Hello all,

We supply gait-training equipment to rehabilitation clinics and want to add a powered hip and knee exoskeleton. It stands a paralysed person up from a chair and walks them on level indoor floors. The wearer balances on crutches and a therapist walks behind with the controls. We expect to sell 40 a year. It is a premium product.

Wearers weigh up to 100 kg. They measure 390 to 470 mm from hip joint to knee joint, 410 to 480 mm from knee to ankle, and 370 to 430 mm across the hips. One machine must fit them all, reset between patients, in their own shoes.

Each hip and knee must give 120 N m at peak and 35 N m continuously, at any angle it uses. Hips need 15° back to 105° forward at 100°/s. Knees need straight to 105° at 150°/s. Rising from an ordinary chair must work with the heaviest wearer.

The machine should weigh 20 kg, and the wearer must not carry that weight. It has to pass between parallel bars 670 mm apart at its widest setting. It need not stand alone, as we hang it from a hoist when it is not worn.

Please plan on a 48 V supply and an average of 250 W, with an hour's walking on a charge. Staff must be able to change batteries without tools. If power fails or someone presses stop, the wearer's knees must not give way.

Clinics are dry and heated. IEC 60601-1 and IEC 80601-2-78 apply.

Our manufacturing partner has machining, sheet-metal, welding and assembly shops. Its regular suppliers cover castings, forgings, mouldings, composites, printed parts, springs, rubber, sewn goods and electronics.

Regards,
Product management

**Design reasoning**

**Getting out of the chair**

Walking is the easy part. When the wearer rises with the trunk leaned forward, I take the weight to act 0.32 m behind the knees. With the 11 kg of machine above the thighs, half of 111 kg is 544 N, so each knee needs 544 × 0.32 = 174 N m, more than the 120 N m asked for elsewhere. The cuffs see half the wearer's weight: about 500 N on each thigh support, or on each shin. Sitting down sends energy back: 111 kg lowered 0.4 m in 1.3 s is about 335 W, which full batteries can't be trusted to take.

The wearer must not carry the machine, so its weight needs a rigid path of its own from a pelvis bar down both legs to plates under the shoes. Four driven hinges lie across the body. Sideways swing and leg twist stay fixed, which costs natural movement but saves joints.

**A thin drive beside the leg**

The obvious drive is a strain-wave gear with a flat motor on the joint axis. With motor, encoder and covers I reckon on 75 mm of stack at the hip. At the widest setting its inner face stands 229 mm from the middle, and the leg cables loop some 36 mm over it. That makes 2 × (229 + 75 + 36) = 680 mm, too wide for the bars. Its ratio is also the same at every angle, while my knee needs most when seated.

So I stand a ball screw beside the body and let it turn a crank through two links. The housing is 32 mm thick at the pivot. The hip drive stands behind its joint, the knee drive ahead of the thigh, both motors up.

The motor gives 0.6 N m continuously and 1.8 N m at peak. With a 2 mm lead and 90% efficiency the thrust is 2π × 1.8 × 0.9 / 0.002 = 5.1 kN at peak and 1.7 kN continuously. The hip's 40 mm crank has its shortest lever, 24 mm, at 20° back, which gives 122 and 41 N m. The knee's 44 mm crank has 24.8 mm when straight, for 126 and 42 N m, and about 37 mm when seated, for 186 N m against the 174 needed. Bent to 100° it has only 33 mm and 168 N m, so rising must start at 95° or less, where 35 mm gives 178. The amplifiers hold the hips to 120 N m.

At 150°/s the knee's longest lever, 44 mm, asks for about 3,460 rpm. The hip at 100°/s asks for less.

The screw is rated at 9.2 kN static and its angular contact pair at 6.6 kN. The link pin stands 15 mm off the screw's axis, so 5.1 kN tilts the nut carrier with 76 N m. Two carriages 36 mm apart take that as 2.1 kN each, and the smaller is good for 2.75 kN. The long carriage sits level with the pin because the links lean hard at full hip flexion.

**Knees that stay up without current**

A self-locking trapezoidal screw would hold for nothing. At about 30% efficiency, though, it leaves 1.7 kN at peak and 41 N m on the short lever. I keep the ball screw and put a 2.2 N m power-off brake on each knee motor's shaft. Through the screw that is 6.9 kN, or about 250 N m seated and 171 N m at the shortest lever. That is just over what the bearing pair and the smaller carriage are rated for, but the 174 N m of a seated wearer asks for only 4.8 kN. Catching a moving wearer can take the full 6.9 kN, so both must be larger, with a margin for shock, which costs room and mass. Without brakes at the hips the trunk would rely on crutches and therapist, and a paralysed wearer could fold and fall. So each hip motor has the same brake, which holds 6.9 kN × 24 mm = 166 N m at the shortest lever. The pair adds about 0.5 kg, and the motors are 32 mm taller for it. The hip drives thus need the larger bearings and carriages too. A bigger bearing pair leaves too little wall in the block's 28 mm spigot, and two long carriages take 10 mm more rail, so the housings of hip and knee have to be laid out afresh. At the hip two long ones aren't enough either: at 135° the links lean so far that 6.9 kN of thrust puts 1.5 times as much, about 10 kN, on the lower carriage, and the long one is good for 3.98 kN. The hip needs a stronger one still, and a stop nearer the 105° asked for would ease it: at 110° that carriage sees 3.6 kN. Staff also need a way to free the hips without power, or they can't seat a wearer who is locked upright. These brakes open only with current, so it takes a small 24 V pack with its own leads to the coils, still to be worked out. The model that follows has neither the larger parts nor this pack, and needs both before release.

**One machine for every patient**

Fixed legs in 20 mm steps would mean four thighs and four shanks to stock and swap. Telescopes do it with screws. The thigh sets from 380 to 480 mm, and the shank moves 105 mm. Slides on the pelvis bar set 358 to 458 mm between the hip drives.

The thigh slide is an 18 mm rod with an 11 mm bore and a keyway. Its weakest section has a modulus of about 420 mm³, so the knee's full 186 N m would give 440 MPa. That is close to the yield of 7075, so the rod is quenched and tempered 42CrMo4. Catching a wearer halfway down can put 6.9 kN × 44 mm = 304 N m on it, or about 720 MPa, so it is tempered to a yield of at least 1,000 MPa. The shank strut is tube of the same steel. The cranks can be 7075: their round 22 mm necks have 1,045 mm³ and see 178 MPa, or 304 N m / 1,045 mm³ = 291 MPa in a catch; 7075 yields at about 500. Each neck sits in a cup with retaining compound and a cross pin.

The thigh band is 8 mm 7075. With 500 N acting 110 mm inboard, the 64 mm root, less its two screw holes, sees 55 N m / 565 mm³ = 97 MPa.

**Feet and ankles**

Powered ankles would add two more drives, some 4 kg. Two die springs per ankle do enough. At 156 N/mm on 22 mm arms they give 2 × 156 × 22² = 151 N m per radian, or 2.6 N m a degree, over 11° each way. The foot plate is 7 mm 7075, pocketed from below, with sensing pads under heel and ball.

**Making forty a year**

No injection mould or casting die pays at this number. Most loaded aluminium parts are milled or turned from bar and plate, which also lets me use 7075. That asks for pocket corners a cutter can reach, and bearing seats bored in one set-up. Back plate, case and shin plates are laser-cut and folded or rolled. Covers and battery cases are sintered nylon, with thin walls and no draft. Padding is cut foam, and the harness is sewn webbing. Motors, screws, rails, bearings, brakes, encoders and springs are bought.

**Power and wiring**

Two packs of 24 cells hold 44.4 V × 5 Ah = 222 Wh each. They sit either side of the electronics case, each under a thumb latch and a strap. Above 53 V a 6.8 ohm resistor comes across the rail and takes 53² / 6.8 = 413 W, enough for sitting down; it bears 500 W for 2 s.

The hip amplifiers are in the case and the knee amplifiers on the thighs, so only one power and one bus cable go down each leg. Both are jacketed and have slack for the widest hips. The foot's wires run inside the strut on a coiled cord that follows the shank's travel. The stop button opens the enable line, which kills the motors and shuts all four brakes; a second contact disconnects the batteries.

**Assembly and service**

The backpack frame comes first. Each drive is built and run on the bench: linkage into the housing, then bearing block, motor, lid and pivot bearings. Hips go on the bar, then thighs, knees, shanks and feet, then cables, covers, harness and batteries. A motor can lifts off with its stator and bares the rotor, so a motor can be changed with the drive in place.

**Against the brief**

Mass is missed. My tally is 4.0 kg for torso and harness, 2.7 for batteries, 4.5 for hip drives, 7.0 for thighs and knee drives, 2.8 for shanks and 2.4 for feet: about 23.4 kg against 20. The machine's legs carry it to the floor (on one leg, 230 N × 0.245 m bends their steel at about 120 MPa), so that need is met, but staff lift 3.4 kg more, and the larger bearings and carriages will add to that. No single part can give up that much, so I ask product management: is that weight acceptable, or shall we pay for lighter thighs and knee drives?

Peak torque is to be tested: motors and screws give 122 N m or more, but the link pins' needle bushes take the full thrust and need a bench load test first, as do those in the ankles. Continuous torque is 41 N m on paper; the motors' heat under their covers is to be tested. Rising, begun with the knees at 90 to 95°, has 186 to 178 against 174 N m on paper, but it loads the same bushes and waits for the same test, then for a trial with 100 kg and the feet so placed. Beyond 0.33 to 0.34 m behind the knees the margin is gone, so my 0.32 m must first be measured on long thighs; if it is more, the knee needs a stronger motor. Speed is to be tested on a nearly flat battery: at 3,460 rpm the knee motor's back-EMF takes about 36 of the 39 V, and if the rest is too little it needs a faster winding. The hip reaches 20° back and 135° forward and the knee 0 to 120°: met. With a thigh set under 410 mm the controller stops hip flexion at 120°, before the knee's motor cap meets the hip drive; that still clears 105°.

Fit is met but for the longest shanks in shoes: 380 to 480 mm at the thigh, about 394 to 499 at the shank, and 350 to 450 across the hips between the pivot caps. Width over the cables is about 603 mm at the widest setting, of 670: met. The frame's two horns take the hoist's cord: half of 230 N bends each with at most 76 MPa, of the 275 or so that 6061 bears: met. The handset's lead draws out to 1.5 m, so the therapist can walk behind with it: met. The foot straps go over the patient's own shoes; the widest are to be tried. At 480 mm, ankle height and sole together have 67 + 19 = 86 mm but need about 100, so the strut must be some 15 mm longer, which the shortest shanks still allow.

Running time is 444 Wh / 250 W = 1.8 h, met if the 250 W holds with the hip brakes' 2 × 24 V × 0.4 A = 19 W in it; that average is still to be measured. The supply is 48 V class, 39 to 50 V from the cells. Battery change needs no tools: met. Without power the knee brakes hold a still wearer, 250 against 174 N m seated: met once the bushes have passed. Catching one who is halfway into a chair is not met until the bearings and carriages are larger, and is then to be tested. The hip brakes hold at least 166 N m, more than the motors' 120, and wait for the same bushes and larger parts. At 135° the leaning links put 14.6 kN on pins and bushes, which must be sized for that or spared it by the earlier stop. Freeing locked hips without power is missed until the 24 V pack is worked out. Covers and greased bearings suit dry rooms, not rain. Both standards are to be tested, and cost has not been worked out.

design.py (build123d, millimetres) builds the pieces and their assembly, and ends with product, the parts list, where each made piece names the folder of its shop programs. Its other words: bodies: what moves as one, the first standing still; joins: how the copies of a body hold; joints: a tree, each at 0 in the pose drawn; stops: copies that meet at the end of a range; loops: pins that close a linkage; couples: gears, screws, belts and cables; followers: pushed along until they touch; springs: their two ends; cables: drawn only; order: each copy with the way it comes from, and how far; show: about six seconds of the product at work; stands: false if it is held, hung or bolted down; limbs: a latch, tab or flap that bends as part of its piece; yearly: how many are made in a year; spec: the ratings, loads, sizes and flows of such a product; drives: what moves each axis; tools: tool points with their payload; balances: it walks, flies, swims or balances; harnesses: wires and cables with their ends, holds and runs, cut to length. Part 1 of 5:

FILE: design.py
"""It faces -y; +x is its left."""
import cmath
import math
from contextlib import contextmanager
from functools import cache
from types import SimpleNamespace

from build123d import *


# ---- Skeleton
RIGHT, LEFT = -1, 1
SIDE = {RIGHT: "right", LEFT: "left"}
HIP_X, HIP_Z = 205, 962
THIGH, KNEE_IN, WEARER_KG = 430, 10, 100
HIP_POSE, KNEE_POSE, ANKLE_SET = {RIGHT: -2, LEFT: 19}, {RIGHT: 36, LEFT: 48.5}, {RIGHT: 2, LEFT: -2}
# With a thigh set under 410 the controller ends hip flexion at 120, before the knee's motor cap meets the hip drive.
HIP_SLIDE, THIGH_SLIDE, SHANK_SLIDE = (-10, 40), (-50, 50), (-60, 45)  # 358 to 458 between the hip drives
ANKLE_SWING = 11  # each way from the middle of the stops
PACK_Y, PACK_Z, PACK_LEAN = 152, 62, 7

# ---- Drives: x from the pivot toward the screw, y along the screw, z across
HALF, ROOM, CHEEK, BOSS_R = 16, 13, 7.5, 20
SCREW_X, RAIL_X, FAR_X, HEAD = 68, 93, 101, 13
CORNER, LEAD_IN = 4.5, 0.4  # pocket corners; chamfers of bores and tongues
CRANK_T, HUB_R, EYE_R, STOP_LAND = 12, 19, 9.5, (23, 34)  # the land bears so far along the flank of the crank
NAVE_D, NAVE_W = 26, 14.6  # the crank grips its shaft on through the thrust washers
PIN_X, PIN_D, NEEDLE_D, NEEDLE_W, NEEDLE_LIP = 53, 8, 12, 8, 10.5  # HN0808
PIN_END_D, PIN_HALF, GROOVE_D, GROOVE_W, CIRCLIP_T = 7, 12.4, 6.7, 0.9, 0.8  # DIN 471
LINK_Z, LINK_T, LINK_R, ELBOW_X, ELBOW_R = 6.5, 4, 8, 34, 40
PIVOT_D, PIVOT_OD, PIVOT_W = (25.4 * sixteenths / 16 for sixteenths in (10, 13, 5))  # needle bearing B-105
PIVOT_LIP, COLLAR_D, COLLAR_T, PRESS = 17.5, 19, 1.5, 0.01
DOWEL_D, CROSS_PIN_D, FIT = 4, 6, 0.02  # holes are so much under a pin to grip it, or over it to pass
CRANK_BORE, PIVOT_SEAT, NEEDLE_SEAT, PIN_BORE, LINK_BORE = PIVOT_D - 0.03, PIVOT_OD - 2 * FIT, NEEDLE_D - FIT, PIN_D - 0.03, PIN_END_D - FIT  # press fits
CAP_D, CAP_T, CAP_LAND, SPACER_D, SPACER_T, RING_D, RING_W = 27, 4, 15, 34, 1.45, 39, 6.6
SENSOR_R, SENSOR_ANGLE, SENSOR, PEG_D, PEG_H = 23.7, 55, (7, 14, 6.7), 3, 1.5
SCREW_D, LEAD, NUT_D, NUT_L, NUT_FLATS, NOSE_D, NOSE_L = 12, 2, 20, 32, 18, 18, 8  # ball nut with an M18 x 1 nose; its flats stand 6 above carrier and carriages
CARRIER_Y, CARRIER_RIM, CARRIER_W, CARRIER_BACK, LUG_W, ACCESS_D = (9.5, 26.5), 27.5, 24, 5, 11, 6.2  # above its pin
RAIL_W, RAIL_T, RAIL_H, RAIL_PITCH, WELL_X = 9, 6.5, 10, 20, 75.5  # miniature rail 9, screwed at every second hole
CARRIAGE_W, CARRIAGES = 20, {"Long": (1, 40.8, (16, 15)), "Short": (37, 30.8, (10, 15))}  # place, length, holes; the long one takes the links' side thrust
CARRIER_ENDS = (-11, 51.5)
ACCESS_L = RAIL_X - RAIL_H - CARRIER_BACK - PIN_X + 9
BUFFER_T, TOP_BUFFER, SCREW_WAY = 6, (4, 8), 13  # the top buffer: wide, high
NECK_D, NECK_PLAY, NECK_END, NECK_BEVEL, NECK_SQUARE = 22, 0.03, -93, 1.2, 23  # each crank ends in a round neck, as strong sideways as fore and aft
RAMP_Y, RAMP_R, BLEND_Y, BLEND_R, VENT_D = -23, 10, -42, 30, 3  # from the flat of the crank to the square, and on to the neck
CUP_Z, CUP_D, CUP_PIN_Z = (-99, -66), 28, -84  # thigh slide and shank sleeve take the neck in a cup
CUP_FLOOR = NECK_END - 0.5
SIGHT, SIGHT_DOWN, FRONT_SCREW_Z = (24, 4, 6), 7, (-7, 7)  # the slit under each motor shows its bearing block seated: long, high, deep
LIP_X, LIP_T = 69, 25  # the metal stands 23 back from the crank at the hip's mouth, and a soft lip shuts the gap
LIP = [(48, -33.4, 2), (LIP_X, -29.7), (LIP_X, -12.5), (55, -12.5, 3), (48, -22, 8)]
HIP = SimpleNamespace(
    name="Hip", lean=10, top=174, lid=1, link=80, throw=40, crank=19, range=(-20, 135), arm=10, rail=174, tail=93, duct=0,
    outline=[(29, -37, 22), (FAR_X, -24, 14), (FAR_X, 174), (33, 174, 2), (33, 56, 30)],
    mouth=[(65, -6, 5), (LIP_X, -10, 5), (LIP_X, -60), (-40, -60), (-40, 60), (0, 52)], wall=[(28, 42), (35, 58, 20), (41, 92, 20), (41, 161, CORNER)],
    screws=[(73, -23), (97, 0), (97, 41), (97, 92), (97, 140), (37, 152), (37, 100), (19, 36)], dowels=[(70.5, -2), (37, 126)])
KNEE = SimpleNamespace(
    name="Knee", lean=8, top=245, lid=-1, link=143, throw=44, crank=47, range=(0, 120), arm=-8, rail=152, tail=93, duct=180,
    outline=[(86, 44, 6), (FAR_X, 64, 8), (FAR_X, 219, 8), (FAR_X + 2.5, 225, 8), (FAR_X + 2.5, 245, 2), (40, 245, 2), (36, 232, 9), (3, 226, 3), (28, 82, 25), (0, 45, 40)],
    mouth=[(65, 64, 2), (98.2, 66.1, CORNER), (85.6, 49.3, 1), (96, 41.5), (60, -60), (-40, -60), (-40, 60), (-6, 54)], wall=[(32, 74, 15), (34, 108, 30), (16, 218, CORNER), (43, 222, 3), (43, 232, CORNER)],
    screws=[(96, 72), (97, 117), (97, 167), (97, 226), (9, 220), (17, 184), (25, 139), (11, 53)], dowels=[(70, 92), (12.5, 198)])
GUARD = [(74, 38), (66, -6, 80), (46, -38, 50), (12, -59, 40), (-22, -52, 16), (-29, -22, 10), (-16, -4), (0, 0)]
GUARD_HALF, GUARD_WALL, GUARD_SCREWS = 15, 2, [(76, 50)]

# ---- Motors: z up the screw from the top of the housing, x toward the wire duct
CAN_D, CAN_H, CAN_FLOOR, CAN_BORE, SPIGOT_D, NUT_ROOM = 58, 52, 3, 48, 28, 0.6
JOURNAL_D, THRUST_OD, THRUST_W, THRUST_TOP, TAIL_D, TAIL_OD, TAIL_W = 8, 24, 16, 6, 6, 13, 5  # 728B pair and 686
STATOR_D, STATOR_Z, STACK, WINDING, GAP_D, ROTOR_BORE = 50, 15, 20, 4, 35, 26
HUB_TOP, LOCKNUT_H = STATOR_Z + STACK + 2, 6.5
SHIELD_D, SHIELD_Z, WINDOW_Z, WINDOW_D = 54, 44, 39, 8
RETAINER_TOP, RETAINER_BORE, NIP, CAN_BOLTS = 10, 19.5, 0.6, (32, 16)  # the retainer bears on the outer rings alone, NIP clear of the block
BRAKE_D, BRAKE_H, BRAKE_PCD, ENCODER_D, ENCODER_H = 42, 32, 35, 24, 11
KEY_W, KEY_L, KEY_Z, HUB_KEYWAY = 2, 8, (24, CAN_H + 7), 2.05  # DIN 6885 A
COVER_R, COVER_WALL, COVER_Z, DUCT_X = 31.2, 2, 4, 44
KNEE_CAP_R, KNEE_STEP, KNEE_DUCT_TOP, KNEE_CAP_TOP, HIP_CAP_TOP = 26, 71, 96, 121, 99

# ---- Legs: handed pieces are drawn for the right leg, +x toward the wearer
ROD_D, ROD_Y, ROD_END, ROD_PLAY, TICK_PITCH = 18, HIP.arm, -306, 0.05, 10
SEAT_D, SEAT_END = 20, -152  # the slide is thicker under its clamp
ROD_BORE, ROD_HOLLOW, TICK_W, TICK_DEEP = 11, 125, 1, 0.2
KEYWAY_W, KEYWAY_DEEP, KEY_DOWN = 4.1, 2, 40
SLIT, SLIT_L, LUG_OUT, PINCH_OUT, PINCH_W, PINCH_DOWN = 3, 32, 20, 15, 17, (7, 21)
SLEEVE_Z, SLEEVE_W, SLEEVE_FRONT, SLEEVE_PLATE = (72, 222), 24, -76, 6
SLEEVE_BOLTS = [(27, 118), (19, 163), (11.5, 208)]
SLEEVE_FACE = -HALF - SLEEVE_PLATE
THIGH_COVER_X, THIGH_COVER_Y, THIGH_COVER_Z = -44, (-76, 14), (74, 220)
GLAND_T, GLAND_H, GLAND_SQUEEZE, GLAND_RIM = 6, 16, 1.6, 7  # a rubber gland shuts each end of the cover
GLANDS = {"Upper": (THIGH_COVER_Z[1] - 1, {"motor": (-34, 10, 4.5), "brake": (-34, 3.5, 2), "bus": (-6, 6.5, 4.8)}),  # its height; for each lead y, the height over the sleeve, the bore
          "Lower": (THIGH_COVER_Z[0] + 1, {"front": (-47, 6.5, 2.2), "power": (-34, 10, 4.8), "rear": (-21, 6.5, 2.2)})}
CLAMP_Z, CLAMP_W, CLAMP_BACK, CLAMP_LUG, CLAMP_TAP = (-158, -112), 28, 37, 2, 9.5
SPACER_RING = (24, SEAT_D + 0.2, 11)  # between the thigh slide's head and its clamp
BAND_W, BAND_T, BAND_DROOP, THIGH_STRAP_W, THIGH_STRAP_SAG = (64, 36), 8, 15, 56, 9  # the band tapers from root to tip, as its load does
BAND = [(-14, 0), (26, 0, 75), (80, 17, 70), (118, 14, 65), (160, -6)]  # at the narrowest hips the two bands pass 68 apart, their straps 33
THIGH_WRAP = [(194.5, -27), (100, -79, 100), (26, -65, 22), (*BAND[1][:2], 17), BAND[2]]
THIGH_TUCK = [(81, 9, 60), (116, 5, 40), (179, -23, 6), (129, -50)]  # the spare length lies inside the empty cuff; let out, it closes on a thigh of 720
BAND_RIVET_S = (5, 25)
SHANK_Y, SHANK_D, SHANK_END, SHANK_BORE, SHANK_LUG = -KNEE.arm, 25, -255, 155, 46
SHANK_HEAD_D, SHANK_TOP, SHANK_TAPER = 30, -60, (-170, -158)
STRUT_TOP, STRUT_KNEE, STRUT_FOOT, STRUT_WALL, STRUT_BEND = -163, -347, 116, 3, 100
STRUT_IN, STRUT_AHEAD = 21, 10
BRACKET_Z, BRACKET_TIP, BRACKET_D, BRACKET_T, BRACKET_LUG = (-158, -103), (-146, -126), 38, 10, 7
SHIN_KEY_W, SHIN_KEY_L, SHIN_KEY_DEEP, SHIN_KEYWAY = 4, 32, 2.5, 1.8  # DIN 6885 A
CLAMP_KEY_W, CLAMP_KEY_L, CLAMP_KEY_DEEP, CLAMP_KEYWAY = 6, 32, 3.5, 2.8  # DIN 6885 A
CORD_D, CORD_HOLE, PLUG_Z = 2.5, 8, -240  # the coiled cord in the shank; its plug passes the hole
SHIN_X, SHIN_Y, SHIN_Z, SHIN_T, SHIN_PAD = 88, -46, (-190, -78), 2, 10
SHIN = [(32, -20), (54, SHIN_Y, 36), (122, SHIN_Y, 36), (144, -20)]
SHIN_STRAP = [(128, 37), (34.5, 37, 26), (18.5, -4.1, 22), *SHIN[1:3], (177, 19, 16), (140, 42, 30), (54, 42)]
SHIN_TUCK = [(94, -29), (114, -29, 19), (132, -7, 12), (147, -6, 12), (168, 17.5, 10), (138, 37, 24)]  # the spare length lies inside the empty cuff: all the hook grips on calves of 310 to 515
SHIN_STRAP_Z, SHIN_STRAP_W, CALF_W, MOUNT = (-109, -205), 40, 56, (24, 8, 52)
MOUNT_Z = sum(BRACKET_TIP) / 2

# ---- Webbing in its buckles: x toward the tab that holds the buckle, y up from what it is sewn on
WEB_W, WEB_T, PADDED_T, TAPE_T = 25, 1.5, 3, 1
BUCKLE_BAR, BUCKLE_PITCH, BUCKLE_Z, BUCKLE_H = (5, 3), 13, 4.8, 7.8
TAB, TAB_MID = [(36, WEB_T), (26, WEB_T, 5), (18, BUCKLE_H, 5), (8.9, BUCKLE_H, 3), (8.9, 0, 3), (22, 0)], 24
THREADED, TAIL_Y, FOLD_Y = [(4.1, 0, 3), (4.1, BUCKLE_H, 3), (-4.1, BUCKLE_H, 3), (-4.1, 3.2, 1.5)], 3.2, 8

# ---- Ankles and feet, about the ankle pivot
ROCKER_T, ROCKER_ARM, ROCKER_Z, ROCKER_HUB, SOCKET_W, SOCKET, SHIM_T = 12, 38, (3, 20), 8.5, 25, (30, 62), 1
BLOCK_W, BLOCK_FOOT, EAR_R, SOLE_Z = 30, 41, 11, -67
BLOCK_TOP, BLOCK_SLOT, BLOCK_GAP = -3, -ROCKER_HUB - 1, ROCKER_T + 2 * SHIM_T + 0.1
SPRING_Y, SPRING_D, SPRING_L, SPRING_BORE, PLUNGER_Z, PLUNGER_H, BALL_R = 22, 25, 46, 25.5, -2.5, 12, 2.5  # ISO 10243 die springs: 2.6 N m a degree, 20% of stroke at the far stop
SPRING_Z, PLUNGER_D = PLUNGER_Z - PLUNGER_H - SPRING_L, SPRING_BORE - 0.1
PLATE_T, PLATE_SKIN, MIDSOLE_T, TREAD_T, WASHER_T = 7, 2, 2, 2, 0.8
DIMPLE_D, DIMPLE_PITCH = 25, 28  # pockets under the plate, clear of the ways from heel and ball to the ankle
DIMPLE_ROWS = [(75, -205, 1), (33, -180, 4), (65, -153, 1), (23, -120, 1), (109, -120, 1), (107, -92, 1), (93, -67, 1), (79, -42, 1), (79, -14, 2), (107, 14, 1), (103, 44, 1)]  # x, y, count
SOLE = [(-16, 43, 4), (-16, -48, 20), (6, -88, 50), (6, -190, 55), (76, -231, 46), (138, -190, 50), (124, -80, 200), (128, 74, 46), (36, 74, 30), (20, 43, 12)]
FOOT_SENSORS, FOOT_SENSOR_D, FOOT_WIRE = [(74, 30), (74, -122)], 25, (19, 0)
BINDING_X, BINDING_H, BINDING_FOOT, TOE_Y, INSTEP_Y = (24, 120), 24, 22, -146, -46
BINDING_BUCKLE, HEEL_Y, HEEL_Z, HEEL_TAIL, SIDE_STRAP_Z = 72, 68, 16.5, 110, (3, 18)
TOE_TAIL, INSTEP_TAIL = [(30, FOLD_Y)], [(30, FOLD_Y, 20), (60, FOLD_Y + 3, 8), (68, -6)]  # pulled down and folded back; let out, 210 and 255 go over the shoe

# ---- Backpack: y back from the back plate, z up along it
BAR_Z, BAR_T = (15, 85), 12
BAR_END, BAR_MID, BAR_WINDOW = HIP_X - HALF + HIP_SLIDE[0] - 1, sum(BAR_Z) / 2, (4, 120)
ARM_X, ARM_H, RIB_W, RIB_H, RIB_PLAY, ARM_SCREW_X, ARM_ROWS = 100, 52, 20, 3, 0.04, (150, 170), (-18, 18)  # the hip slides
BACK_HALF, BACK_T, BACK_TOP, BACK_FLANGE = 148, 3, 462, 36
CORD_EYES = [(115, 454), (131, 454)]  # in each top corner
BACK = [(BACK_HALF, -BACK_FLANGE), (BACK_HALF, 0, 2 * BACK_T), (-BACK_HALF, 0, 2 * BACK_T), (-BACK_HALF, -BACK_FLANGE)]
HANGER, HANGER_T, HORN_X, HORN_W = [(34, 572), (0, 466, 18), (0, 424)], 5, 66, 36
TAIL_Z, TAIL_HALF, TAIL_SLOTS, TAIL_PITCH = (-78, 40), (48, 78), 9, 12
CASE_HALF, CASE_Y, CASE_Z, CASE_T, CASE_LIP, LID_T = 96, 60, (88, 420), 1.5, 20, 1
CASE = [(CASE_Y, CASE_Z[1] - CASE_LIP), (CASE_Y, CASE_Z[1], 3), (0, CASE_Z[1], 3), (0, CASE_Z[0], 3), (CASE_Y, CASE_Z[0], 3), (CASE_Y, CASE_Z[0] + CASE_LIP)]
CASE_LID = [(-CASE_HALF - 1, 1), (-CASE_HALF - 1, CASE_Y, 1), (CASE_HALF + 1, CASE_Y, 1), (CASE_HALF + 1, 1)]
NOTCH_Z, NOTCH_W, NOTCH_Y = 110, 26, 40
BATTERY, BATTERY_X, BATTERY_Z, BATTERY_WALL, BATTERY_BAND = (44, 62, 300), 126, 160, 2.5, 280
SHOE_H, CAP_DEEP, CAP_FOOT, XT = 32, 20, 8, (16, 8, 8)  # XT60 pair
CELL_D, CELL_L = 18.6, 66  # 18650 cells in their sleeve
KEY_CORNER, LATCH_W, LATCH_T, LATCH_GAP, LATCH_Z, CATCH = 9, 18, 3, 0.3, (-22, 30), (10, 1.8, 16)  # the catch: wide, proud, height of its edge
STRAP_X, BATTERY_STRAP_W = BATTERY_X - BATTERY[0] / 2, 20
BATTERY_STRAP = [(BACK_HALF, 30), (BACK_HALF, -BACK_FLANGE - WEB_T, WEB_T), (BACK_HALF - BACK_T - 0.2, -BACK_FLANGE - WEB_T, WEB_T), (BACK_HALF - BACK_T - 0.2, -BACK_T, 3), (STRAP_X, -BACK_T, WEB_T),
                 (STRAP_X, BATTERY[1], 4), (BACK_HALF + WEB_T + 2 * TAPE_T, BATTERY[1], 6), (BACK_HALF + WEB_T + 2 * TAPE_T, -25)]
RESISTOR, RESISTOR_HOLES, RESISTOR_FLANGE = (50, 16, 16), (39.7, 21.4), 2.5  # 50 W aluminium housing
CUT_OUT_CAP, CUT_OUT_BODY, PILLAR, LEAF_T = (17, 4.8), (15, 8), (5, 18), 0.5  # across and high; a leaf on two pillars presses the cut-out on the resistor
WING_X, SHELL_T, PAD_T, PAD_Z = 141, 2, 15, (10, 456)
SHELL = [(WING_X, -86), (WING_X, -BACK_T, 34), (-WING_X, -BACK_T, 34), (-WING_X, -86)]
PAD_SEAMS, WING_SEAM = (-72, 72), (-46, 360)  # across the pad; y and top of the seam down each wing
STRAP_WAY = (88, 22)  # the battery strap's window: its start along the shell, and its width
PAD_TOP = [(0, 355), (0.11, 385), (0.17, 425), (0.25, PAD_Z[1]), (0.75, PAD_Z[1]), (0.83, 425), (0.89, 385), (1, 355)]

# ---- Harness, about the middle of the hip axis
BELT = [(WING_X, 37), (WING_X, -6, 60), (0, -57, 60), (-WING_X, -6, 60), (-WING_X, 146)]
BELT_Z, BELT_T, BELT_STRAP_W = (58, 216), 4, 50
SHOULDER_T, ANCHOR_Z, ANCHOR_X, LOWER_TURN, LOWER_TAIL = 10, 438, (40, 66), (40, 230.5), 70
SHOULDER_FRONT = [(88, 620, 34), (-5, 585, 75), (-52, 470, 250), (-56, 360, 200), (-28, 262, 30)]
SHOULDER_X = [(0, 24, 82), (0.22, 34, 98), (0.5, 72, 134), (0.74, 86, 142), (0.9, 112, 156), (1, 130, 156)]
YOKE = [(0, 1, 82), (0.08, 1, 88)]  # the two pads meet behind the neck
LIFTER_X, LIFTER_TAIL, LOWER_X = (66, 100), 45, 142.5
CHEST_W, CHEST_X, CHEST_SAG, CHEST_END = 20, (-100, 112), (-10, -26), (-70, -48)
LEAD_D, COIL_D, COIL_TURNS, COIL_SPAN, COIL_X, KEEPER_W, KEEPER_D = 3.5, 15, 48, (0.17, 0.64), (-36, -88), 20, 14.6
CORD_LOOPS = [(131, 460, 14, 16), (138, 15, 36, -74)]  # on the left battery and under the pelvis bar: x, z, half width, rise
HANDSET, HANDSET_WALL, HANDSET_SPLIT, HANDSET_Z, HANDSET_TILT = (45, 135, 20), 2, 9, 146, 6
DISPLAY, DISPLAY_Y = (16, 62), 15
KEYS, KEY_D = [(-11, -27), (0, -27), (-11, -39), (0, -39), (11, -39), (0, -51)], 8
KEY_STEM, KEY_WEB_T, KEY_ARM, KEY_TILT = (4, 2.6), 1, 5.4, 6

# ---- Boards, with their sockets' places
BOARD_T, STANDOFF_H, SPACER_H = 1.6, 8, 3
SERVO, SERVO_HOLES, SERVO_ON_THIGH, SERVO_IN_CASE = (68, 104), (36, 72), (-34, 142), (54, 196)
MAIN, MAIN_HOLES, MAIN_Z = (176, 100), [(x, y) for x in (-83, 0, 83) for y in (-45, 45)], 335
KEYPAD, KEYPAD_HOLES, KEYPAD_Z = (38, 118), (28, 108), 8.4
HANDSET_SOCKET, HANDSET_BUS, BUS = (0, 30), "+3V3 GND SCL SDA", "CANH CANL GND RUN ID"
SERVO_SOCKETS = {  # reference, x, edge, nets
    "power": ("J1", 0, -1, "+48V GND"), "phases": ("J2", 0, 1, "U V W"), "feedback": ("J3", -14.7, 1, "+5V GND HALL_1 HALL_2 HALL_3 +5V GND ENC_A ENC_B"),
    "brake": ("J4", 11, 1, "+24V BRAKE"), "right bus": ("J5", -28.3, 1, BUS), "left bus": ("J6", 28.3, 1, BUS),
    "angle": ("J7", -13, -1, "+5V GND ANGLE"), "foot": ("J8", 13, -1, "+3V3 HEEL +3V3 TOE")}
MAIN_SOCKETS = {  # reference, x, y, nets
    "right battery": ("J1", 74, -36, "GND PACK_1"), "left battery": ("J2", -74, -36, "GND PACK_2"),
    "right hip power": ("J3", 56, -36, "OUT_1 GND"), "right knee power": ("J4", 27, -36, "OUT_2 GND"),
    "left hip power": ("J5", -56, -36, "OUT_3 GND"), "left knee power": ("J6", -27, -36, "OUT_4 GND"),
    "right hip bus": ("J7", 42, -36, BUS + "_1"), "right knee bus": ("J8", 11, -36, BUS + "_2"),
    "left hip bus": ("J9", -42, -36, BUS + "_3"), "left knee bus": ("J10", -11, -36, BUS + "_4"),
    "switch": ("J11", -52, 34, "ON COOL"), "stop": ("J12", 62, 32, "LOOP RUN SAFE GND"), "handset": ("J13", 26, 36, "+3V3_LEAD GND SCL SDA"),
    "resistor": ("J14", -12, 7, "DUMP DUMP_FEED"), "cut-out": ("J15", -36, 40, "COOL SAFE")}

# ---- Cable holds
CLIP_BORES, CLIP_Z, CLIP_T, TIE_H = (-10, -16.5), 3.8, 0.6, 3
CLIP_RISE = 8  # the leg cables sweep clear over the hip's pivot cap
POWER_TIE, BUS_TIE = (-30, THIGH_COVER_Y[0], 105), (THIGH_COVER_X, -44, 205)

PITCH = {2.5: 0.45, 3: 0.5, 4: 0.7, 5: 0.8, 6: 1, 18: 1}
CLEAR = {2.5: 2.9, 3: 3.4, 4: 4.5, 5: 5.5, 6: 6.6}  # ISO 273
X, Y, Z = Vector(1, 0, 0), Vector(0, 1, 0), Vector(0, 0, 1)
ON, UNDER = (Align.CENTER, Align.CENTER, Align.MIN), (Align.CENTER, Align.CENTER, Align.MAX)
CUT = Mode.SUBTRACT


# ======== Outlines: stretches of (start, heading, length, curvature), in the complex plane
def polar(r, angle):
    return r * math.cos(math.radians(angle)), r * math.sin(math.radians(angle))


def track(corners, closed=False):
    """Lines and arcs through corners (x, y) or (x, y, radius)."""
    points, count, bends = [complex(*c[:2]) for c in corners], len(corners), []
    for k, (corner, p) in enumerate(zip(corners, points)):
        if len(corner) < 3 or not closed and k in (0, count - 1):
            bends.append((p, p, []))
            continue
        before, after = (v / abs(v) for v in (p - points[k - 1], points[(k + 1) % count] - p))
        angle = cmath.phase(after / before)
        back = corner[2] * math.tan(abs(angle) / 2)
        bends.append((p - before * back, p + after * back, [(p - before * back, before, corner[2] * abs(angle), math.copysign(1 / corner[2], angle))]))
    stretches = []
    for (_, start, arc), (end, _, _) in zip(bends, bends[1:] + bends[:closed]):
        stretches += arc + ([(start, (end - start) / abs(end - start), abs(end - start), 0)] if abs(end - start) > 1e-6 else [])
    return stretches


def along(stretch, s, side=0):
    """The point s along a stretch and so far to its left."""
    start, heading, _, curve = stretch
    turn = cmath.exp(1j * curve * s)
    p = start + heading * ((turn - 1) / (1j * curve) if curve else s) + 1j * heading * turn * side
    return p.real, p.imag


def length_of(corners):
    return sum(stretch[2] for stretch in track(corners))


def station(corners, share, side=0):
    """The point at that share of a path's length."""
    stretches, s = track(corners), share * length_of(corners)
    while len(stretches) > 1 and s > stretches[0][2]:
        s -= stretches.pop(0)[2]
    return along(stretches[0], s, side)


def beside(corners, side):
    """The corners of a path that runs so far to the left of another."""
    points, moved = [complex(*c[:2]) for c in corners], []
    ways = [(b - a) / abs(b - a) for a, b in zip(points, points[1:])]
    for corner, p, before, after in zip(corners, points, ways[:1] + ways, ways + ways[-1:]):
        half = cmath.phase(after / before) / 2
        p += 1j * side * before * cmath.rect(1 / math.cos(half), half)
        moved.append((p.real, p.imag, *(r - side * math.copysign(1, half) for r in corner[2:])))
    return moved


def part_of(corners, start, end):
    """The corners of a path between two lengths along it."""
    total, bends, s = length_of(corners), [], 0
    for stretch in track(corners):
        a, b, curve = max(start - s, 0), min(end - s, stretch[2]), stretch[3]
        if curve and b > a:
            bends.append((*along(stretch, (a + b) / 2, (1 - 1 / math.cos(curve * (b - a) / 2)) / curve), abs(1 / curve)))
        s += stretch[2]
    return [station(corners, start / total), *bends, station(corners, end / total)]


def curves(stretches, side=0):
    return [Edge.make_three_point_arc(*(along(s, s[2] * f, side) for f in (0, 0.5, 1))) if s[3] else Edge.make_line(along(s, 0, side), along(s, s[2], side)) for s in stretches]


def facing_up(rim):
    face = Face(Wire(rim))
    return face if face.normal_at().Z > 0 else -face


def outline(corners):
    return facing_up(curves(track(corners, closed=True)))


def rect(x0, x1, y0, y1, *radius):
    return outline([(x0, y0, *radius), (x1, y0, *radius), (x1, y1, *radius), (x0, y1, *radius)])


def centred(w, h, *radius):
    return rect(-w / 2, w / 2, -h / 2, h / 2, *radius)


def round_boss(before, after, r, centre=(0, 0)):
    """Corners that lead an outline anticlockwise round a boss, tangent from one point and on to the next."""
    c = complex(*centre)
    p, q = complex(*before[:2]) - c, complex(*after[:2]) - c
    first = cmath.phase(p) + math.acos(r / abs(p))
    step = (cmath.phase(q) - math.acos(r / abs(q)) - first) % math.tau / 4
    return [((v := c + cmath.rect(r / math.cos(step), first + k * step)).real, v.imag, r) for k in (1, 3)]


def wrapped(circles):
    """The outline of a belt laid anticlockwise on circles (x, y, r); a negative r is hollow, 0 a corner."""
    spans, stretches = [], []
    for a, b in zip(circles, circles[1:] + circles[:1]):
        gap = complex(*b[:2]) - complex(*a[:2])
        heading = cmath.rect(1, cmath.phase(gap) - math.asin((b[2] - a[2]) / abs(gap)))
        spans.append((complex(*a[:2]) - 1j * heading * a[2], heading, math.sqrt(abs(gap) ** 2 - (b[2] - a[2]) ** 2), b[2]))
    for (start, heading, length, r), following in zip(spans, spans[1:] + spans[:1]):
        stretches.append((start, heading, length, 0))
        if r:
            stretches.append((start + heading * length, heading, abs(r) * (math.copysign(1, r) * cmath.phase(following[1] / heading) % math.tau), 1 / r))
    return facing_up(curves(stretches))


def band(corners, thick, off=0):
    """The section of a sheet or strap that lies to the left of a path."""
    path = track(corners)
    ends = [Edge.make_line(along(s, at, off), along(s, at, off + thick)) for s, at in ((path[0], 0), (path[-1], path[-1][2]))]
    return facing_up(curves(path, off) + curves(path, off + thick) + ends)


# ======== Features, for use inside BuildPart
def slab(face, low, high, plane=Plane.XY, mode=Mode.ADD):
    extrude(plane.offset(low) * face, amount=abs(high - low), dir=plane.z_dir * math.copysign(1, high - low), mode=mode)


def webbing(corners, width, thick=WEB_T, off=0, middle=0, plane=Plane.XY):
    slab(band(corners, thick, off), middle - width / 2, middle + width / 2, plane)


def turned(profile, mode=Mode.ADD):
    """A profile of (radius, z) revolved about z."""
    revolve(Plane.XZ * outline(profile), Axis.Z, mode=mode)


def ring(outer, inner, low, high):
    turned([(inner / 2, low), (outer / 2, low), (outer / 2, high), (inner / 2, high)])


def trim_edges(corners, thick, off, rows, plane=Plane.XY, steps=36):
    """Cuts a band's two edges to smooth lines through rows of (share of its length, low, high)."""
    def edge(share, column):
        a, b = next((pair for pair in zip(rows, rows[1:]) if share <= pair[1][0]), rows[-2:])
        return a[column] + (b[column] - a[column]) * (share - a[0]) / (b[0] - a[0])

    sections = []
    for k in range(steps + 1):
        share = 1.01 * k / steps - 0.005
        low, high = (sum(edge(share + d / 100, column) for d in range(-4, 5)) / 9 for column in (1, 2))
        inner, outer = station(corners, share, off - 2), station(corners, share, off + thick + 2)
        sections.append(plane * Wire.make_polygon([(*inner, low), (*outer, low), (*outer, high), (*inner, high)]))
    add(Solid.make_loft(sections), mode=Mode.INTERSECT)


def spot(point, way=Z):
    """A place on a face, its z pointing out of the face."""
    return Plane(point, z_dir=way).location


def lifted(spots, by):
    return [s * Pos(0, 0, by) for s in spots]


def seen_from(frame, home, spots):
    return [frame.inverse() * home * s for s in spots]


def grid(w, h):
    return [(i * w / 2, j * h / 2) for i in (-1, 1) for j in (-1, 1)]


def drill(spots, d, depth):
    with Locations(*spots):
        Cylinder(d / 2, depth, align=UNDER, mode=CUT)


def tap(spots, m, depth):
    """Blind threads, drilled three pitches deeper."""
    drill(spots, m - PITCH[m], depth + 3 * PITCH[m])
    drill(spots, m, depth)


def countersink(spots, m, depth):
    """For ISO 10642 heads."""
    drill(spots, CLEAR[m], depth)
    with Locations(*spots):
        Cone(m / 2, 1.12 * m, 0.62 * m, align=UNDER, mode=CUT)


def lead_in(spots, d):
    with Locations(*spots):
        Cone(d / 2 - LEAD_IN, d / 2 + LEAD_IN, 2 * LEAD_IN, align=UNDER, mode=CUT)


def needle_seat(spots, through):
    """For a drawn cup, which is pressed down to a lip and then lies in the middle."""
    drill(spots, NEEDLE_LIP, through)
    drill(spots, NEEDLE_SEAT, (through + NEEDLE_W) / 2)
    lead_in(spots, NEEDLE_SEAT)


def left_hand(part):
    with BuildPart() as left:
        add(part.mirror(Plane.YZ))
    return left.part


# ======== Frames and hole patterns that pieces share
TORSO = Pos(0, 0, HIP_Z)
PACK = TORSO * Pos(0, PACK_Y, PACK_Z) * Rot(PACK_LEAN, 0, 0)
HIP.turn = Plane.YZ.location * Rot(0, 0, -HIP.lean)
KNEE.turn = Plane.YZ.location * Rot(0, 180, 0) * Rot(0, 0, -KNEE.lean)
SOCKET_AXIS = Rot(0, -STRUT_IN, 0)
ANKLE = Pos(0, SHANK_Y, STRUT_KNEE) * Rot(-STRUT_AHEAD, 0, 0) * Pos((SOCKET_AXIS * Pos(0, 0, -STRUT_FOOT)).position)
BAND_AT = Pos(0, CLAMP_BACK, sum(CLAMP_Z) / 2) * Rot(0, BAND_DROOP, 0)
SENSOR_AT = Rot(0, 0, SENSOR_ANGLE) * Pos(SENSOR_R, 0, 0)
SENSOR_PEGS = [Pos(0, y) for y in (-5, 5)]

CAN_SCREWS = [Pos(x, y, CAN_FLOOR) for x, y in grid(*CAN_BOLTS)]
SHIELD_SCREWS, CAN_TOP_SCREWS, CAN_FOOT_SCREWS = ([spot((*polar(CAN_D / 2, first + a), z), (*polar(1, first + a), 0)) for a in (0, 120, 240)]
                                                  for first, z in ((60, (SHIELD_Z + CAN_H) / 2), (0, (SHIELD_Z + CAN_H) / 2), (0, (CAN_FLOOR + NIP + RETAINER_TOP) / 2)))
CAN_WINDOW = spot((CAN_D / 2, 0, WINDOW_Z), X)
BRAKE_SCREWS = [Pos(*polar(BRAKE_PCD / 2, a), CAN_H) for a in (30, 150, 270)]
CARRIAGE_SCREWS = {kind: [spot((RAIL_X - RAIL_H, at + y, z), -X) for y, z in grid(*holes)] for kind, (at, _, holes) in CARRIAGES.items()}
LOWER_SCREWS, UPPER_SCREWS = (lifted(spots, CARRIER_BACK) for spots in CARRIAGE_SCREWS.values())
HIP_LINK_SCREWS = [spot((FAR_X, y, z), X) for y in (104, 154) for z in (-8, 8)]
HIP_BOLTS = [(-9, BAR_MID - 5), (9, BAR_MID - 5), (0, BAR_MID + 5)]  # three to a side
ARM_SCREWS = {s: [spot((s * x, BAR_T, BAR_MID + z), Y) for z in ARM_ROWS for x in ARM_SCREW_X] for s in SIDE}
MIDDLE_SCREWS = [spot((x, 0, z), -Y) for x in (-35, 35) for z in (BAR_Z[0] + 9, BAR_Z[1] - 9)]
FLANGE_SCREWS = [spot((s * (BACK_HALF - 11), 0, z), -Y) for s in SIDE for z in (BAR_Z[0] + 7, BAR_Z[0] + 21, BAR_Z[1] - 21, BAR_Z[1] - 7)]  # close to the flanges, which carry the hips' moment
BAR_SCREWS = MIDDLE_SCREWS + FLANGE_SCREWS
TAIL_SCREWS = [spot((x, BAR_T, BAR_Z[0] + 9), Y) for x in (-62, 0, 62)]
CASE_SCREWS = [spot((x, 0, z), -Y) for x in (-84, 84) for z in (132, 268, 396)]
BELT_RIVETS = {s: [spot((s * WING_X, -18, z), X * -s) for z in (26, 84, 142)] for s in SIDE}
HANGER_SCREWS = [spot((x, 0, ANCHOR_Z), -Y) for x in (-12, 12)]
ANCHOR_SCREWS = {s: [spot((s * x, 0, ANCHOR_Z), -Y) for x in ANCHOR_X] for s in SIDE}  # through shoulder strap, back plate and hanger
HANGER_HOLES = HANGER_SCREWS + ANCHOR_SCREWS[RIGHT] + ANCHOR_SCREWS[LEFT]
SHOE_SCREWS = [spot((x, -BATTERY[1] / 2, -22), -Y) for x in (-8, 8)]
LID_SCREWS = [spot((x, CASE_Y, z), Y) for x in (-70, 70) for z in (CASE_Z[0] + 13, CASE_Z[1] - 13)]
LEG_GROMMETS = [spot((x, 26, CASE_Z[0]), -Z) for x in (-30, -10, 10, 30)]
STOP_AT, POWER_AT, LEAD_GROMMET = (spot((x, 30, CASE_Z[1])) for x in (-62, 55, -20))
MAIN_AT = Plane((0, STANDOFF_H, MAIN_Z), -X, Y).location
HIP_SERVO_AT = {s: Plane((s * SERVO_IN_CASE[0], STANDOFF_H, SERVO_IN_CASE[1]), X, Y).location for s in SIDE}
STANDOFFS = [MAIN_AT * Pos(*p) for p in MAIN_HOLES] + [at * Pos(*p) for at in HIP_SERVO_AT.values() for p in grid(*SERVO_HOLES)]
BATTERY_AT = {s: Pos(s * BATTERY_X, BATTERY[1] / 2, BATTERY_Z) for s in SIDE}
BATTERY_SCREWS = [spot((BATTERY[0] / 2, y, 9), X) for y in (-22, 22)]
RESISTOR_AT = Pos(16, 41, CASE_Z[1] - CASE_T) * Rot(180, 0, 0)
RESISTOR_SCREWS = [spot((*p, -CASE_T), -Z) for p in grid(*RESISTOR_HOLES)[::3]]
SLEEVE_SCREWS = [KNEE.turn * Pos(*p, -SLEEVE_FACE) for p in SLEEVE_BOLTS]
SERVO_SCREWS = [spot((SLEEVE_FACE, SERVO_ON_THIGH[0] + y, SERVO_ON_THIGH[1] + z), -X) for y, z in grid(*SERVO_HOLES)]
BAND_SCREWS = [spot((0, 0, z), Y) for z in (-13, 13)]
CLAMP_KEY = Plane((0, SEAT_D / 2 - CLAMP_KEY_DEEP, (CLAMP_Z[1] + SEAT_END) / 2), Z, Y)  # at the back, where sideways bending leaves no stress
THIGH_CLIP = spot((-CLAMP_W / 2, CLAMP_BACK - 10, sum(CLAMP_Z) / 2), -X)
HIP_CLIP = spot((-HALF, 140, 92), -X)
MOUNT_SCREWS = [spot((SHIN_X + x, SHIN_Y - MOUNT[1], MOUNT_Z), -Y) for x in (-6, 6)]
SHIN_SCREWS = [spot((SHIN_X, SHIN_Y, MOUNT_Z + z), -Y) for z in (-18, 18)]
BLOCK_SCREWS = [spot((x, y, SOLE_Z), -Z) for x, y in grid(20, 69)]
STRUT_PIN = SOCKET_AXIS * spot((0, SOCKET_W / 2, sum(SOCKET) / 2), Y)
BRACKET_HOLES = [spot((-BRACKET_D / 2, -21.5, z), -X) for z in (-116, -146)]
ROCKER_WIRE = spot((ROCKER_T / 2, 0, 23), X)
SHANK_WIRE = spot((SHANK_HEAD_D / 2, 0, SHANK_END + SHANK_BORE + 1), X)
SHIN_KEY = Plane((0, SHIN_KEY_DEEP - SHANK_HEAD_D / 2, sum(BRACKET_Z) / 2), Z, -Y)
HIP_PIN, KNEE_PIN = (spot((0, d / 2, CUP_PIN_Z), Y) for d in (CUP_D, SHANK_HEAD_D))  # fore and aft, where the drive's moment leaves no shear in the cup's wall
BOOT_SCREWS = [spot((0, way * SOCKET_W / 2, 26), Y * way) for way in (-1, 1)]
RIVET_X = (BINDING_X[0] + 13, BINDING_X[1] - 13)


def pinch_screws(x, y, end, way, width=PINCH_W):
    return [spot((x - width / 2, y, end + way * down), -X) for down in PINCH_DOWN]


SLEEVE_PINCH = pinch_screws(-KNEE_IN, ROD_Y + PINCH_OUT, SLEEVE_Z[1], -1)
CLAMP_PINCH = pinch_screws(0, ROD_Y - PINCH_OUT - CLAMP_LUG, CLAMP_Z[1] - 9, -1)
SHANK_PINCH = pinch_screws(0, SHANK_Y + PINCH_OUT, SHANK_END, 1)
BRACKET_PINCH = pinch_screws(0, SHANK_Y + PINCH_OUT + BRACKET_LUG, BRACKET_Z[0] + 13, 1)
SLEEVE_KEY = spot((-KNEE_IN, ROD_Y + LUG_OUT, SLEEVE_Z[1] - KEY_DOWN), Y)
SHANK_KEY = spot((0, SHANK_Y + LUG_OUT, SHANK_END + KEY_DOWN), Y)


def neck_pin(drive):
    return spot((drive.arm + NECK_D / 2, CUP_PIN_Z, 0), X)


def pin_height(drive, flexion):
    """Where the nut carrier's pin stands along the screw."""
    x, y = polar(drive.throw, drive.crank - flexion)
    return y + math.sqrt(drive.link ** 2 - (PIN_X - x) ** 2)


def stop_land(drive):
    """The face of the housing on which the crank lands at full extension."""
    flank = drive.crank - drive.range[0] - math.degrees(math.asin((HUB_R - EYE_R) / drive.throw))
    return [(*tuple((Rot(0, 0, flank) * Pos(s, HUB_R + FIT)).position)[:2], 1) for s in STOP_LAND]


def peg_holes(drive):
    return [SENSOR_AT * peg * spot((0, 0, -drive.lid * ROOM), Z * drive.lid) for peg in SENSOR_PEGS]


def ledge(drive):
    return round(pin_height(drive, drive.range[1]) + CARRIER_Y[0] - BUFFER_T - 0.5)


def motor_frame(drive):
    return Pos(SCREW_X, drive.top) * Rot(-90, 0, 0) * Rot(0, 0, drive.duct)


def rail_top(drive):
    return drive.top - HEAD - 5


def rail_screws(drive):
    return [spot((FAR_X, rail_top(drive) - y, 0), X) for y in range(drive.rail % (2 * RAIL_PITCH) // 2, drive.rail, 2 * RAIL_PITCH)]


def on_side(points, z):
    return [spot((*p, z), Z * math.copysign(1, z)) for p in points]


def in_torso(y, z):
    return tuple((TORSO.inverse() * PACK * Pos(0, y, z)).position)[1:]


def on_path(corners, index, s, side, across, plane=Plane.YZ):
    """A place on a band's left face: z out of it, x along the path."""
    stretch = track(corners)[index]
    here, out = (plane.from_local_coords((*along(stretch, s, side + k), across)) for k in (0, 1))
    return Plane(here, (out - here).cross(plane.z_dir), out - here).location


HIP_BROW = [HIP.outline[-1][:2], round_boss(HIP.outline[-1], HIP.outline[0], BOSS_R)[0][:2]]
GREASE_PLUGS = [on_path(HIP_BROW, 0, 17, 0, z, Plane.XY) * Rot(180, 0, 0) for z in FRONT_SCREW_Z]  # their holes lead to the crank's eye at full extension
CHIN_SCREWS = [on_path([corner[:2] for corner in KNEE.outline[:2]], 0, 9.5, 0, z, Plane.XY) * Rot(180, 0, 0) for z in FRONT_SCREW_Z]  # into the knee guard


# ======== The ways of the straps. A buckle's seat is its middle, the way to its tab and the way up, in the strap's plane
def threaded(seat, *tail):
    """Under a ladder-lock, round its middle bar, and back out along a tail."""
    origin, way, up = seat
    return [((p := origin + way * x + up * y).real, p.imag, *r) for x, y, *r in (*THREADED, *tail)]


def fold(x):
    return (x, TAIL_Y, 2), (x, FOLD_Y, 2)


def ahead_of(seat, by):
    p = seat[0] - seat[1] * by
    return p.real, p.imag


def seat_frame(seat, across=0, plane=Plane.XY):
    origin, way, up = (plane.x_dir * v.real + plane.y_dir * v.imag for v in seat)
    return Plane(origin + plane.z_dir * across, way, up).location


def shoulder_seat(index, s, way):
    """Of a buckle whose tab is sewn on the outside of a shoulder strap."""
    on, over = (complex(*along(track(SHOULDER_WEB)[index], s, -WEB_T - k)) for k in (0, 1))
    to_tab = way * 1j * (over - on)
    return on - to_tab * TAB_MID, to_tab, over - on


NAPE = (*in_torso(-BACK_T - WEB_T, BACK_TOP + 4), 40)
SHOULDER = [in_torso(-BACK_T - WEB_T, PAD_Z[1]), NAPE, *SHOULDER_FRONT[:-1], (-25, 251.5)]
SHOULDER_WEB = [in_torso(-BACK_T - WEB_T, ANCHOR_Z - 18), NAPE, *SHOULDER_FRONT, station([SHOULDER_FRONT[-1], LOWER_TURN], 0.53)]
LIFTER_SEAT, LOWER_SEAT = shoulder_seat(7, 15, 1), shoulder_seat(-1, 12, -1)
LOWER_STRAP = [(ahead_of(LOWER_SEAT, 26)[0], BELT_Z[1]), (*ahead_of(LOWER_SEAT, 26), 4), *threaded(LOWER_SEAT, *fold(-19), (48, FOLD_Y, 30), (LOWER_TAIL, -12))]
HORN_BAR = [(*in_torso(*along(track(HANGER)[0], s, side)), r) for s, side, r in ((-3.5, -4.7, 6.5), (-3.5, HANGER_T + WEB_T, 3.5), (8.5, HANGER_T + WEB_T, 3.5))]
LIFTER_RUN = [HORN_BAR[-1], (40, 623.5, 80), (*ahead_of(LIFTER_SEAT, LIFTER_TAIL + 20), 30)]
LIFTER_EYE = [station(LIFTER_RUN[:2], 0.7, -2 * WEB_T - 0.1), (*station(LIFTER_RUN[:2], 0.28, -2 * WEB_T - 0.1), 6), *HORN_BAR[:-1]]
LIFTER = [*LIFTER_EYE, *LIFTER_RUN, *threaded(LIFTER_SEAT, (-LIFTER_TAIL, TAIL_Y))]
CLASP_SEAT, CHEST_SEAT = ((x, way, 1j) for x, way in zip(CHEST_X, (-1, 1)))
CHEST = threaded(CLASP_SEAT, (-22, TAIL_Y))[::-1] + threaded(CHEST_SEAT, (CHEST_END[0] - 6 - CHEST_X[1], TAIL_Y))

BINDING_SEAT, HEEL_SEAT = (complex(BINDING_BUCKLE, BINDING_H), 1, 1j), (complex(BINDING_X[1], INSTEP_Y + TAB_MID), -1j, 1)
BINDING = [(BINDING_X[0] + BINDING_FOOT, WEB_T), (BINDING_X[0] + WEB_T, WEB_T, WEB_T), (BINDING_X[0] + WEB_T, BINDING_H, 8)]
TOE, INSTEP = (BINDING + threaded(BINDING_SEAT, *fold(-42), *tail) for tail in (TOE_TAIL, INSTEP_TAIL))
BUCKLE_STRAP = [(BINDING_X[1] - BINDING_FOOT, 0), (BINDING_X[1], 0, 2 * WEB_T), (BINDING_X[1], BINDING_H, 8), (BINDING_BUCKLE + 11, BINDING_H)]
HEEL = [(BINDING_X[0], INSTEP_Y - WEB_W / 2), *((x, HEEL_Y, 42) for x in BINDING_X), *threaded(HEEL_SEAT, (-HEEL_TAIL, TAIL_Y))]

THIGH_INNER = beside(THIGH_WRAP, -PADDED_T - 2 * TAPE_T)
THIGH_STRAP = [station(THIGH_WRAP[:2], 0.22), *THIGH_WRAP[1:], BAND[3], (*BAND[4], 60), (*THIGH_INNER[0], 11), *THIGH_INNER[1:-1], *THIGH_TUCK]
BAND_RIVETS = [on_path(BAND, 6, s, 0, z, Plane.XY) * Rot(180, 0, 0) for s in BAND_RIVET_S for z in (-THIGH_STRAP_SAG, THIGH_STRAP_SAG)]
FLAP = beside(BELT, -BELT_T - 2 * TAPE_T)
BELT_FLAP = [(WING_X, 146), (WING_X, 48, 6), (FLAP[0][0], 40, 10), *FLAP[1:-1], (-FLAP[0][0], BELT[0][1])]  # let out, the belt closes on a waist of 1100
SHIN_LOOP = beside([*SHIN_TUCK, *SHIN_STRAP[1:3]], -PADDED_T)[::-1]

CLOSURES = {  # hook and loop: the way of the loop tape, the length of the hook tape, their width, where the hook starts
    "Thigh": (part_of([*THIGH_INNER[:-1], *THIGH_TUCK], 26, length_of([*THIGH_INNER[:-1], *THIGH_TUCK])), 70, 50, 0),
    "Shin": (part_of(SHIN_LOOP, 23, length_of(SHIN_LOOP)), 50, 50, 40),
    "Belt": (part_of(beside([*BELT[:-1], (-WING_X, BELT[0][1])], -2 * TAPE_T), 2, 360), 120, 100, 0),
    "Battery": ([(BACK_HALF + WEB_T, BATTERY_STRAP[k][1]) for k in (0, -1)], 55, BATTERY_STRAP_W, 0)}


def coil_place(share):
    """Along the handset's coiled lead, which lies on the right shoulder: z along it, x away from the strap."""
    def centre(share, lift=0):
        (start, end), (near, far) = COIL_SPAN, COIL_X
        return Vector(near + (far - near) * share, *station(SHOULDER, start + (end - start) * share, -WEB_T - TAPE_T - COIL_D / 2 - lift))
    return Plane(centre(share), centre(share, 1) - centre(share), centre(share + 1e-5) - centre(share - 1e-5)).location


def coil_end(end):
    way = 2 * end - 1
    return coil_place(end) * Pos((COIL_D - LEAD_D) / 2, 4 * way, 4.4 * way)


# ======== Drive pieces
def drive_outline(drive):
    return outline(drive.outline + round_boss(drive.outline[-1], drive.outline[0], BOSS_R))


def pivot_seat(side, r):
    """A cheek of the fork, bored for its bearing from outside."""
    face = [spot((0, 0, side * HALF), Z * side)]
    with Locations(*face):
        Cylinder(r, HALF - CHEEK, align=UNDER)
    drill(face, PIVOT_SEAT, PIVOT_W)
    drill(face, PIVOT_LIP, HALF - CHEEK)
    lead_in(face, PIVOT_SEAT)

def housing(drive):
    lid, roof, well = drive.lid, drive.top - HEAD, rail_top(drive) - drive.rail - CORNER
    floor = [(RAIL_X, well, CORNER), (WELL_X, well, CORNER), (WELL_X, ledge(drive), 1), (drive.mouth[0][0], ledge(drive), 1)]
    with BuildPart() as tub:
        slab(drive_outline(drive), -HALF, HALF)
        slab(rect(-50, 150, -80, roof), lid * ROOM, lid * HALF, mode=CUT)  # the lid lies here
        slab(outline([(RAIL_X, roof, CORNER), *floor, *drive.mouth, *stop_land(drive), *drive.wall]), -ROOM, ROOM, mode=CUT)
        pivot_seat(-lid, SPACER_D / 2 - 0.5)  # the sensor's ring runs round this boss
        drill(peg_holes(drive), PEG_D + 0.05, PEG_H + 0.3)
        drill([motor_frame(drive)], SPIGOT_D, HEAD)
        slab(rect(SCREW_X - SCREW_WAY / 2, SCREW_X + SCREW_WAY / 2, roof, drive.top), 0, lid * HALF, mode=CUT)  # the screw is laid in here, its nut already tight
        slab(Pos(SCREW_X, drive.top - SIGHT_DOWN) * centred(*SIGHT[:2], SIGHT[1] / 2), -lid * HALF, -lid * (HALF - SIGHT[2]), mode=CUT)
        drill([motor_frame(drive) * s for s in CAN_SCREWS], 4, HEAD + CAN_FLOOR)
        countersink(rail_screws(drive), 4, FAR_X - RAIL_X)
        tap(on_side(drive.screws, lid * ROOM), 3, 8)
        drill(on_side(drive.dowels, lid * ROOM), DOWEL_D - FIT, 9)
        drill(on_side([polar(SENSOR_R, SENSOR_ANGLE)], -lid * HALF), CLEAR[3], HALF - ROOM)
        if drive is HIP:
            drill(HIP_LINK_SCREWS, 5, FAR_X - RAIL_X + 1)
            tap(GREASE_PLUGS, 3, 9.5)
        else:
            drill(on_side(SLEEVE_BOLTS, HALF), 5, 2 * HALF)
            drill(on_side(GUARD_SCREWS, HALF), CLEAR[3], HALF - ROOM)
            drill(CHIN_SCREWS, CLEAR[3], 6)
    return tub.part


def housing_lid(drive):
    lid = drive.lid
    with BuildPart() as plate:
        slab(drive_outline(drive), lid * ROOM, lid * HALF)
        slab(rect(-50, 150, drive.top - HEAD - 0.2, drive.top), -HALF, HALF, mode=CUT)
        pivot_seat(lid, BOSS_R - 1)
        countersink(on_side(drive.screws, lid * HALF), 3, HALF - ROOM)
        drill(on_side(drive.dowels, lid * HALF), DOWEL_D + FIT, HALF - ROOM)
        if drive is KNEE:
            drill(on_side(SLEEVE_BOLTS, HALF), CLEAR[5], 2 * HALF)
            drill(on_side(GUARD_SCREWS, -HALF), CLEAR[3], HALF - ROOM)
    return plate.part


def make_hip_housing():
    return housing(HIP)


def make_knee_housing():
    return housing(KNEE)


def make_hip_lid():
    return housing_lid(HIP)


def make_knee_lid():
    return housing_lid(KNEE)


def crank_blank(drive):
    """The crank as milled, its neck still square."""
    half = NECK_SQUARE / 2
    eye, near, far = polar(drive.throw, drive.crank - drive.lean), drive.arm - half, drive.arm + half
    throat = [(near - 30, -48, -30)] if near > -HUB_R else []
    with BuildPart() as lever:
        slab(wrapped([(0, 0, HUB_R), *throat, (near, NECK_END, 0), (far, NECK_END, 0), (far + 30, -42, -30), (*eye, EYE_R)]), -half, half)
        for way in (-1, 1):
            slab(rect(RAMP_Y - RAMP_R, 80, way * CRANK_T / 2, way * 40, RAMP_R), -80, 80, Plane.YZ, CUT)
        Cylinder(NAVE_D / 2, NAVE_W)
        hub = on_side([(0, 0)], NAVE_W / 2)
        drill(hub, CRANK_BORE, NAVE_W)
        drill(hub, COLLAR_D + 0.5, COLLAR_T)
        lead_in(lifted(hub, -COLLAR_T), CRANK_BORE)
        needle_seat(on_side([eye], CRANK_T / 2), CRANK_T)
    return lever.part


def neck_profile():
    """(radius, y) from the neck's end up to where it runs out of the square."""
    r = (NECK_D - NECK_PLAY) / 2
    return [(r - NECK_BEVEL, NECK_END), (r, NECK_END + NECK_BEVEL), (r, BLEND_Y, BLEND_R), (r + 13, BLEND_Y + 13)]


def crank(drive):
    with BuildPart() as lever:
        add(crank_blank(drive))
        revolve(Pos(drive.arm, 0) * outline([*neck_profile(), (neck_profile()[-1][0], NECK_END)]), Axis((drive.arm, 0, 0), Y), mode=CUT)
        drill([neck_pin(drive)], CROSS_PIN_D - FIT, NECK_D)
        drill([spot((drive.arm, NECK_END, 0), -Y)], VENT_D, CUP_PIN_Z - NECK_END)  # lets the air out of the cup
    return lever.part


def make_hip_crank():
    return crank(HIP)


def make_knee_crank():
    return crank(KNEE)


def push_link(drive):
    """Bowed to pass the pivot's boss in full flexion."""
    with BuildPart() as link:
        slab(wrapped([(0, 0, LINK_R), (ELBOW_X, ELBOW_R - 2 * LINK_R, ELBOW_R), (drive.link, 0, LINK_R), (ELBOW_X, ELBOW_R, -ELBOW_R)]), 0, LINK_T)
        drill(on_side([(0, 0), (drive.link, 0)], LINK_T), LINK_BORE, LINK_T)
    return link.part


def make_hip_push_link():
    return push_link(HIP)


def make_knee_push_link():
    return push_link(KNEE)


def make_link_pin(allowance=0):
    """The links are pressed up to its shoulders, and circlips keep them there."""
    r, end, outside = PIN_D / 2 + allowance, PIN_END_D / 2 + allowance, LINK_Z + LINK_T
    half = [(r, LINK_Z), (end, LINK_Z), (end, outside), (GROOVE_D / 2, outside), (GROOVE_D / 2, outside + GROOVE_W), (end, outside + GROOVE_W),
            (end, PIN_HALF - LEAD_IN - allowance), (PIN_END_D / 2 - LEAD_IN, PIN_HALF), (0, PIN_HALF)]
    with BuildPart() as pin:
        turned([(x, -z) for x, z in half[::-1]] + half)
    return pin.part


def make_nut_carrier():
    (low, high), (bottom, top), back, near = CARRIER_Y, CARRIER_ENDS, RAIL_X - RAIL_H, PIN_X - 9
    with BuildPart() as carrier:
        slab(rect(near, back, low, CARRIER_RIM), -CARRIER_W / 2, CARRIER_W / 2)
        slab(rect(back - CARRIER_BACK, back, bottom, top), -CARRIER_W / 2, CARRIER_W / 2)
        slab(outline([(near, low), (near, bottom, 8), (PIN_X + 8.3, bottom, 8), (PIN_X + 8.3, low)]), -LUG_W / 2, LUG_W / 2)
        needle_seat(on_side([(PIN_X, 0)], LUG_W / 2), LUG_W)
        drill([spot((SCREW_X, top, 0), Y)], NUT_D + 0.6, top - high)
        nose = [spot((SCREW_X, high, 0), Y)]
        for d, depth in ((SCREW_D + 1, high - low), (NOSE_D - 1, NOSE_L + 3.5), (NOSE_D, NOSE_L + 1.5)):
            drill(nose, d, depth)
        countersink(UPPER_SCREWS, 3, CARRIER_BACK)
        drill(LOWER_SCREWS, CLEAR[3], CARRIER_BACK)
        drill(lifted(LOWER_SCREWS, ACCESS_L), ACCESS_D, ACCESS_L)  # screws and driver pass the lug
    return carrier.part


def make_pivot_shaft(allowance=0):
    """Pressed into the crank up to its collar; the needles run on its ends."""
    r, bevel, top = PIVOT_D / 2 + allowance, LEAD_IN + allowance, NAVE_W / 2
    with BuildPart() as shaft:
        turned([(0, -HALF), (r - bevel, -HALF), (r, bevel - HALF), (r, top - COLLAR_T), (COLLAR_D / 2, top - COLLAR_T), (COLLAR_D / 2, top - 0.1), (r, top - 0.1), (r, HALF - bevel), (r - bevel, HALF), (0, HALF)])
        Hole(5 / 2)  # M5 from both ends
    return shaft.part


def make_pivot_spacer():
    with BuildPart() as spacer:
        ring(SPACER_D - 0.04, NAVE_D + 0.1, 0, SPACER_T)
    return spacer.part


def pivot_cap():
    with BuildPart() as cap:
        turned([(0, 0), (CAP_LAND / 2, 0), (CAP_LAND / 2, 0.6), (CAP_D / 2, 0.6), (CAP_D / 2, CAP_T - 1.2), (CAP_D / 2 - 2, CAP_T), (0, CAP_T)])
        countersink([Pos(0, 0, CAP_T)], 5, CAP_T)
    return cap.part


def make_hip_pivot_cap():
    return pivot_cap()


def make_knee_pivot_cap():
    return pivot_cap()
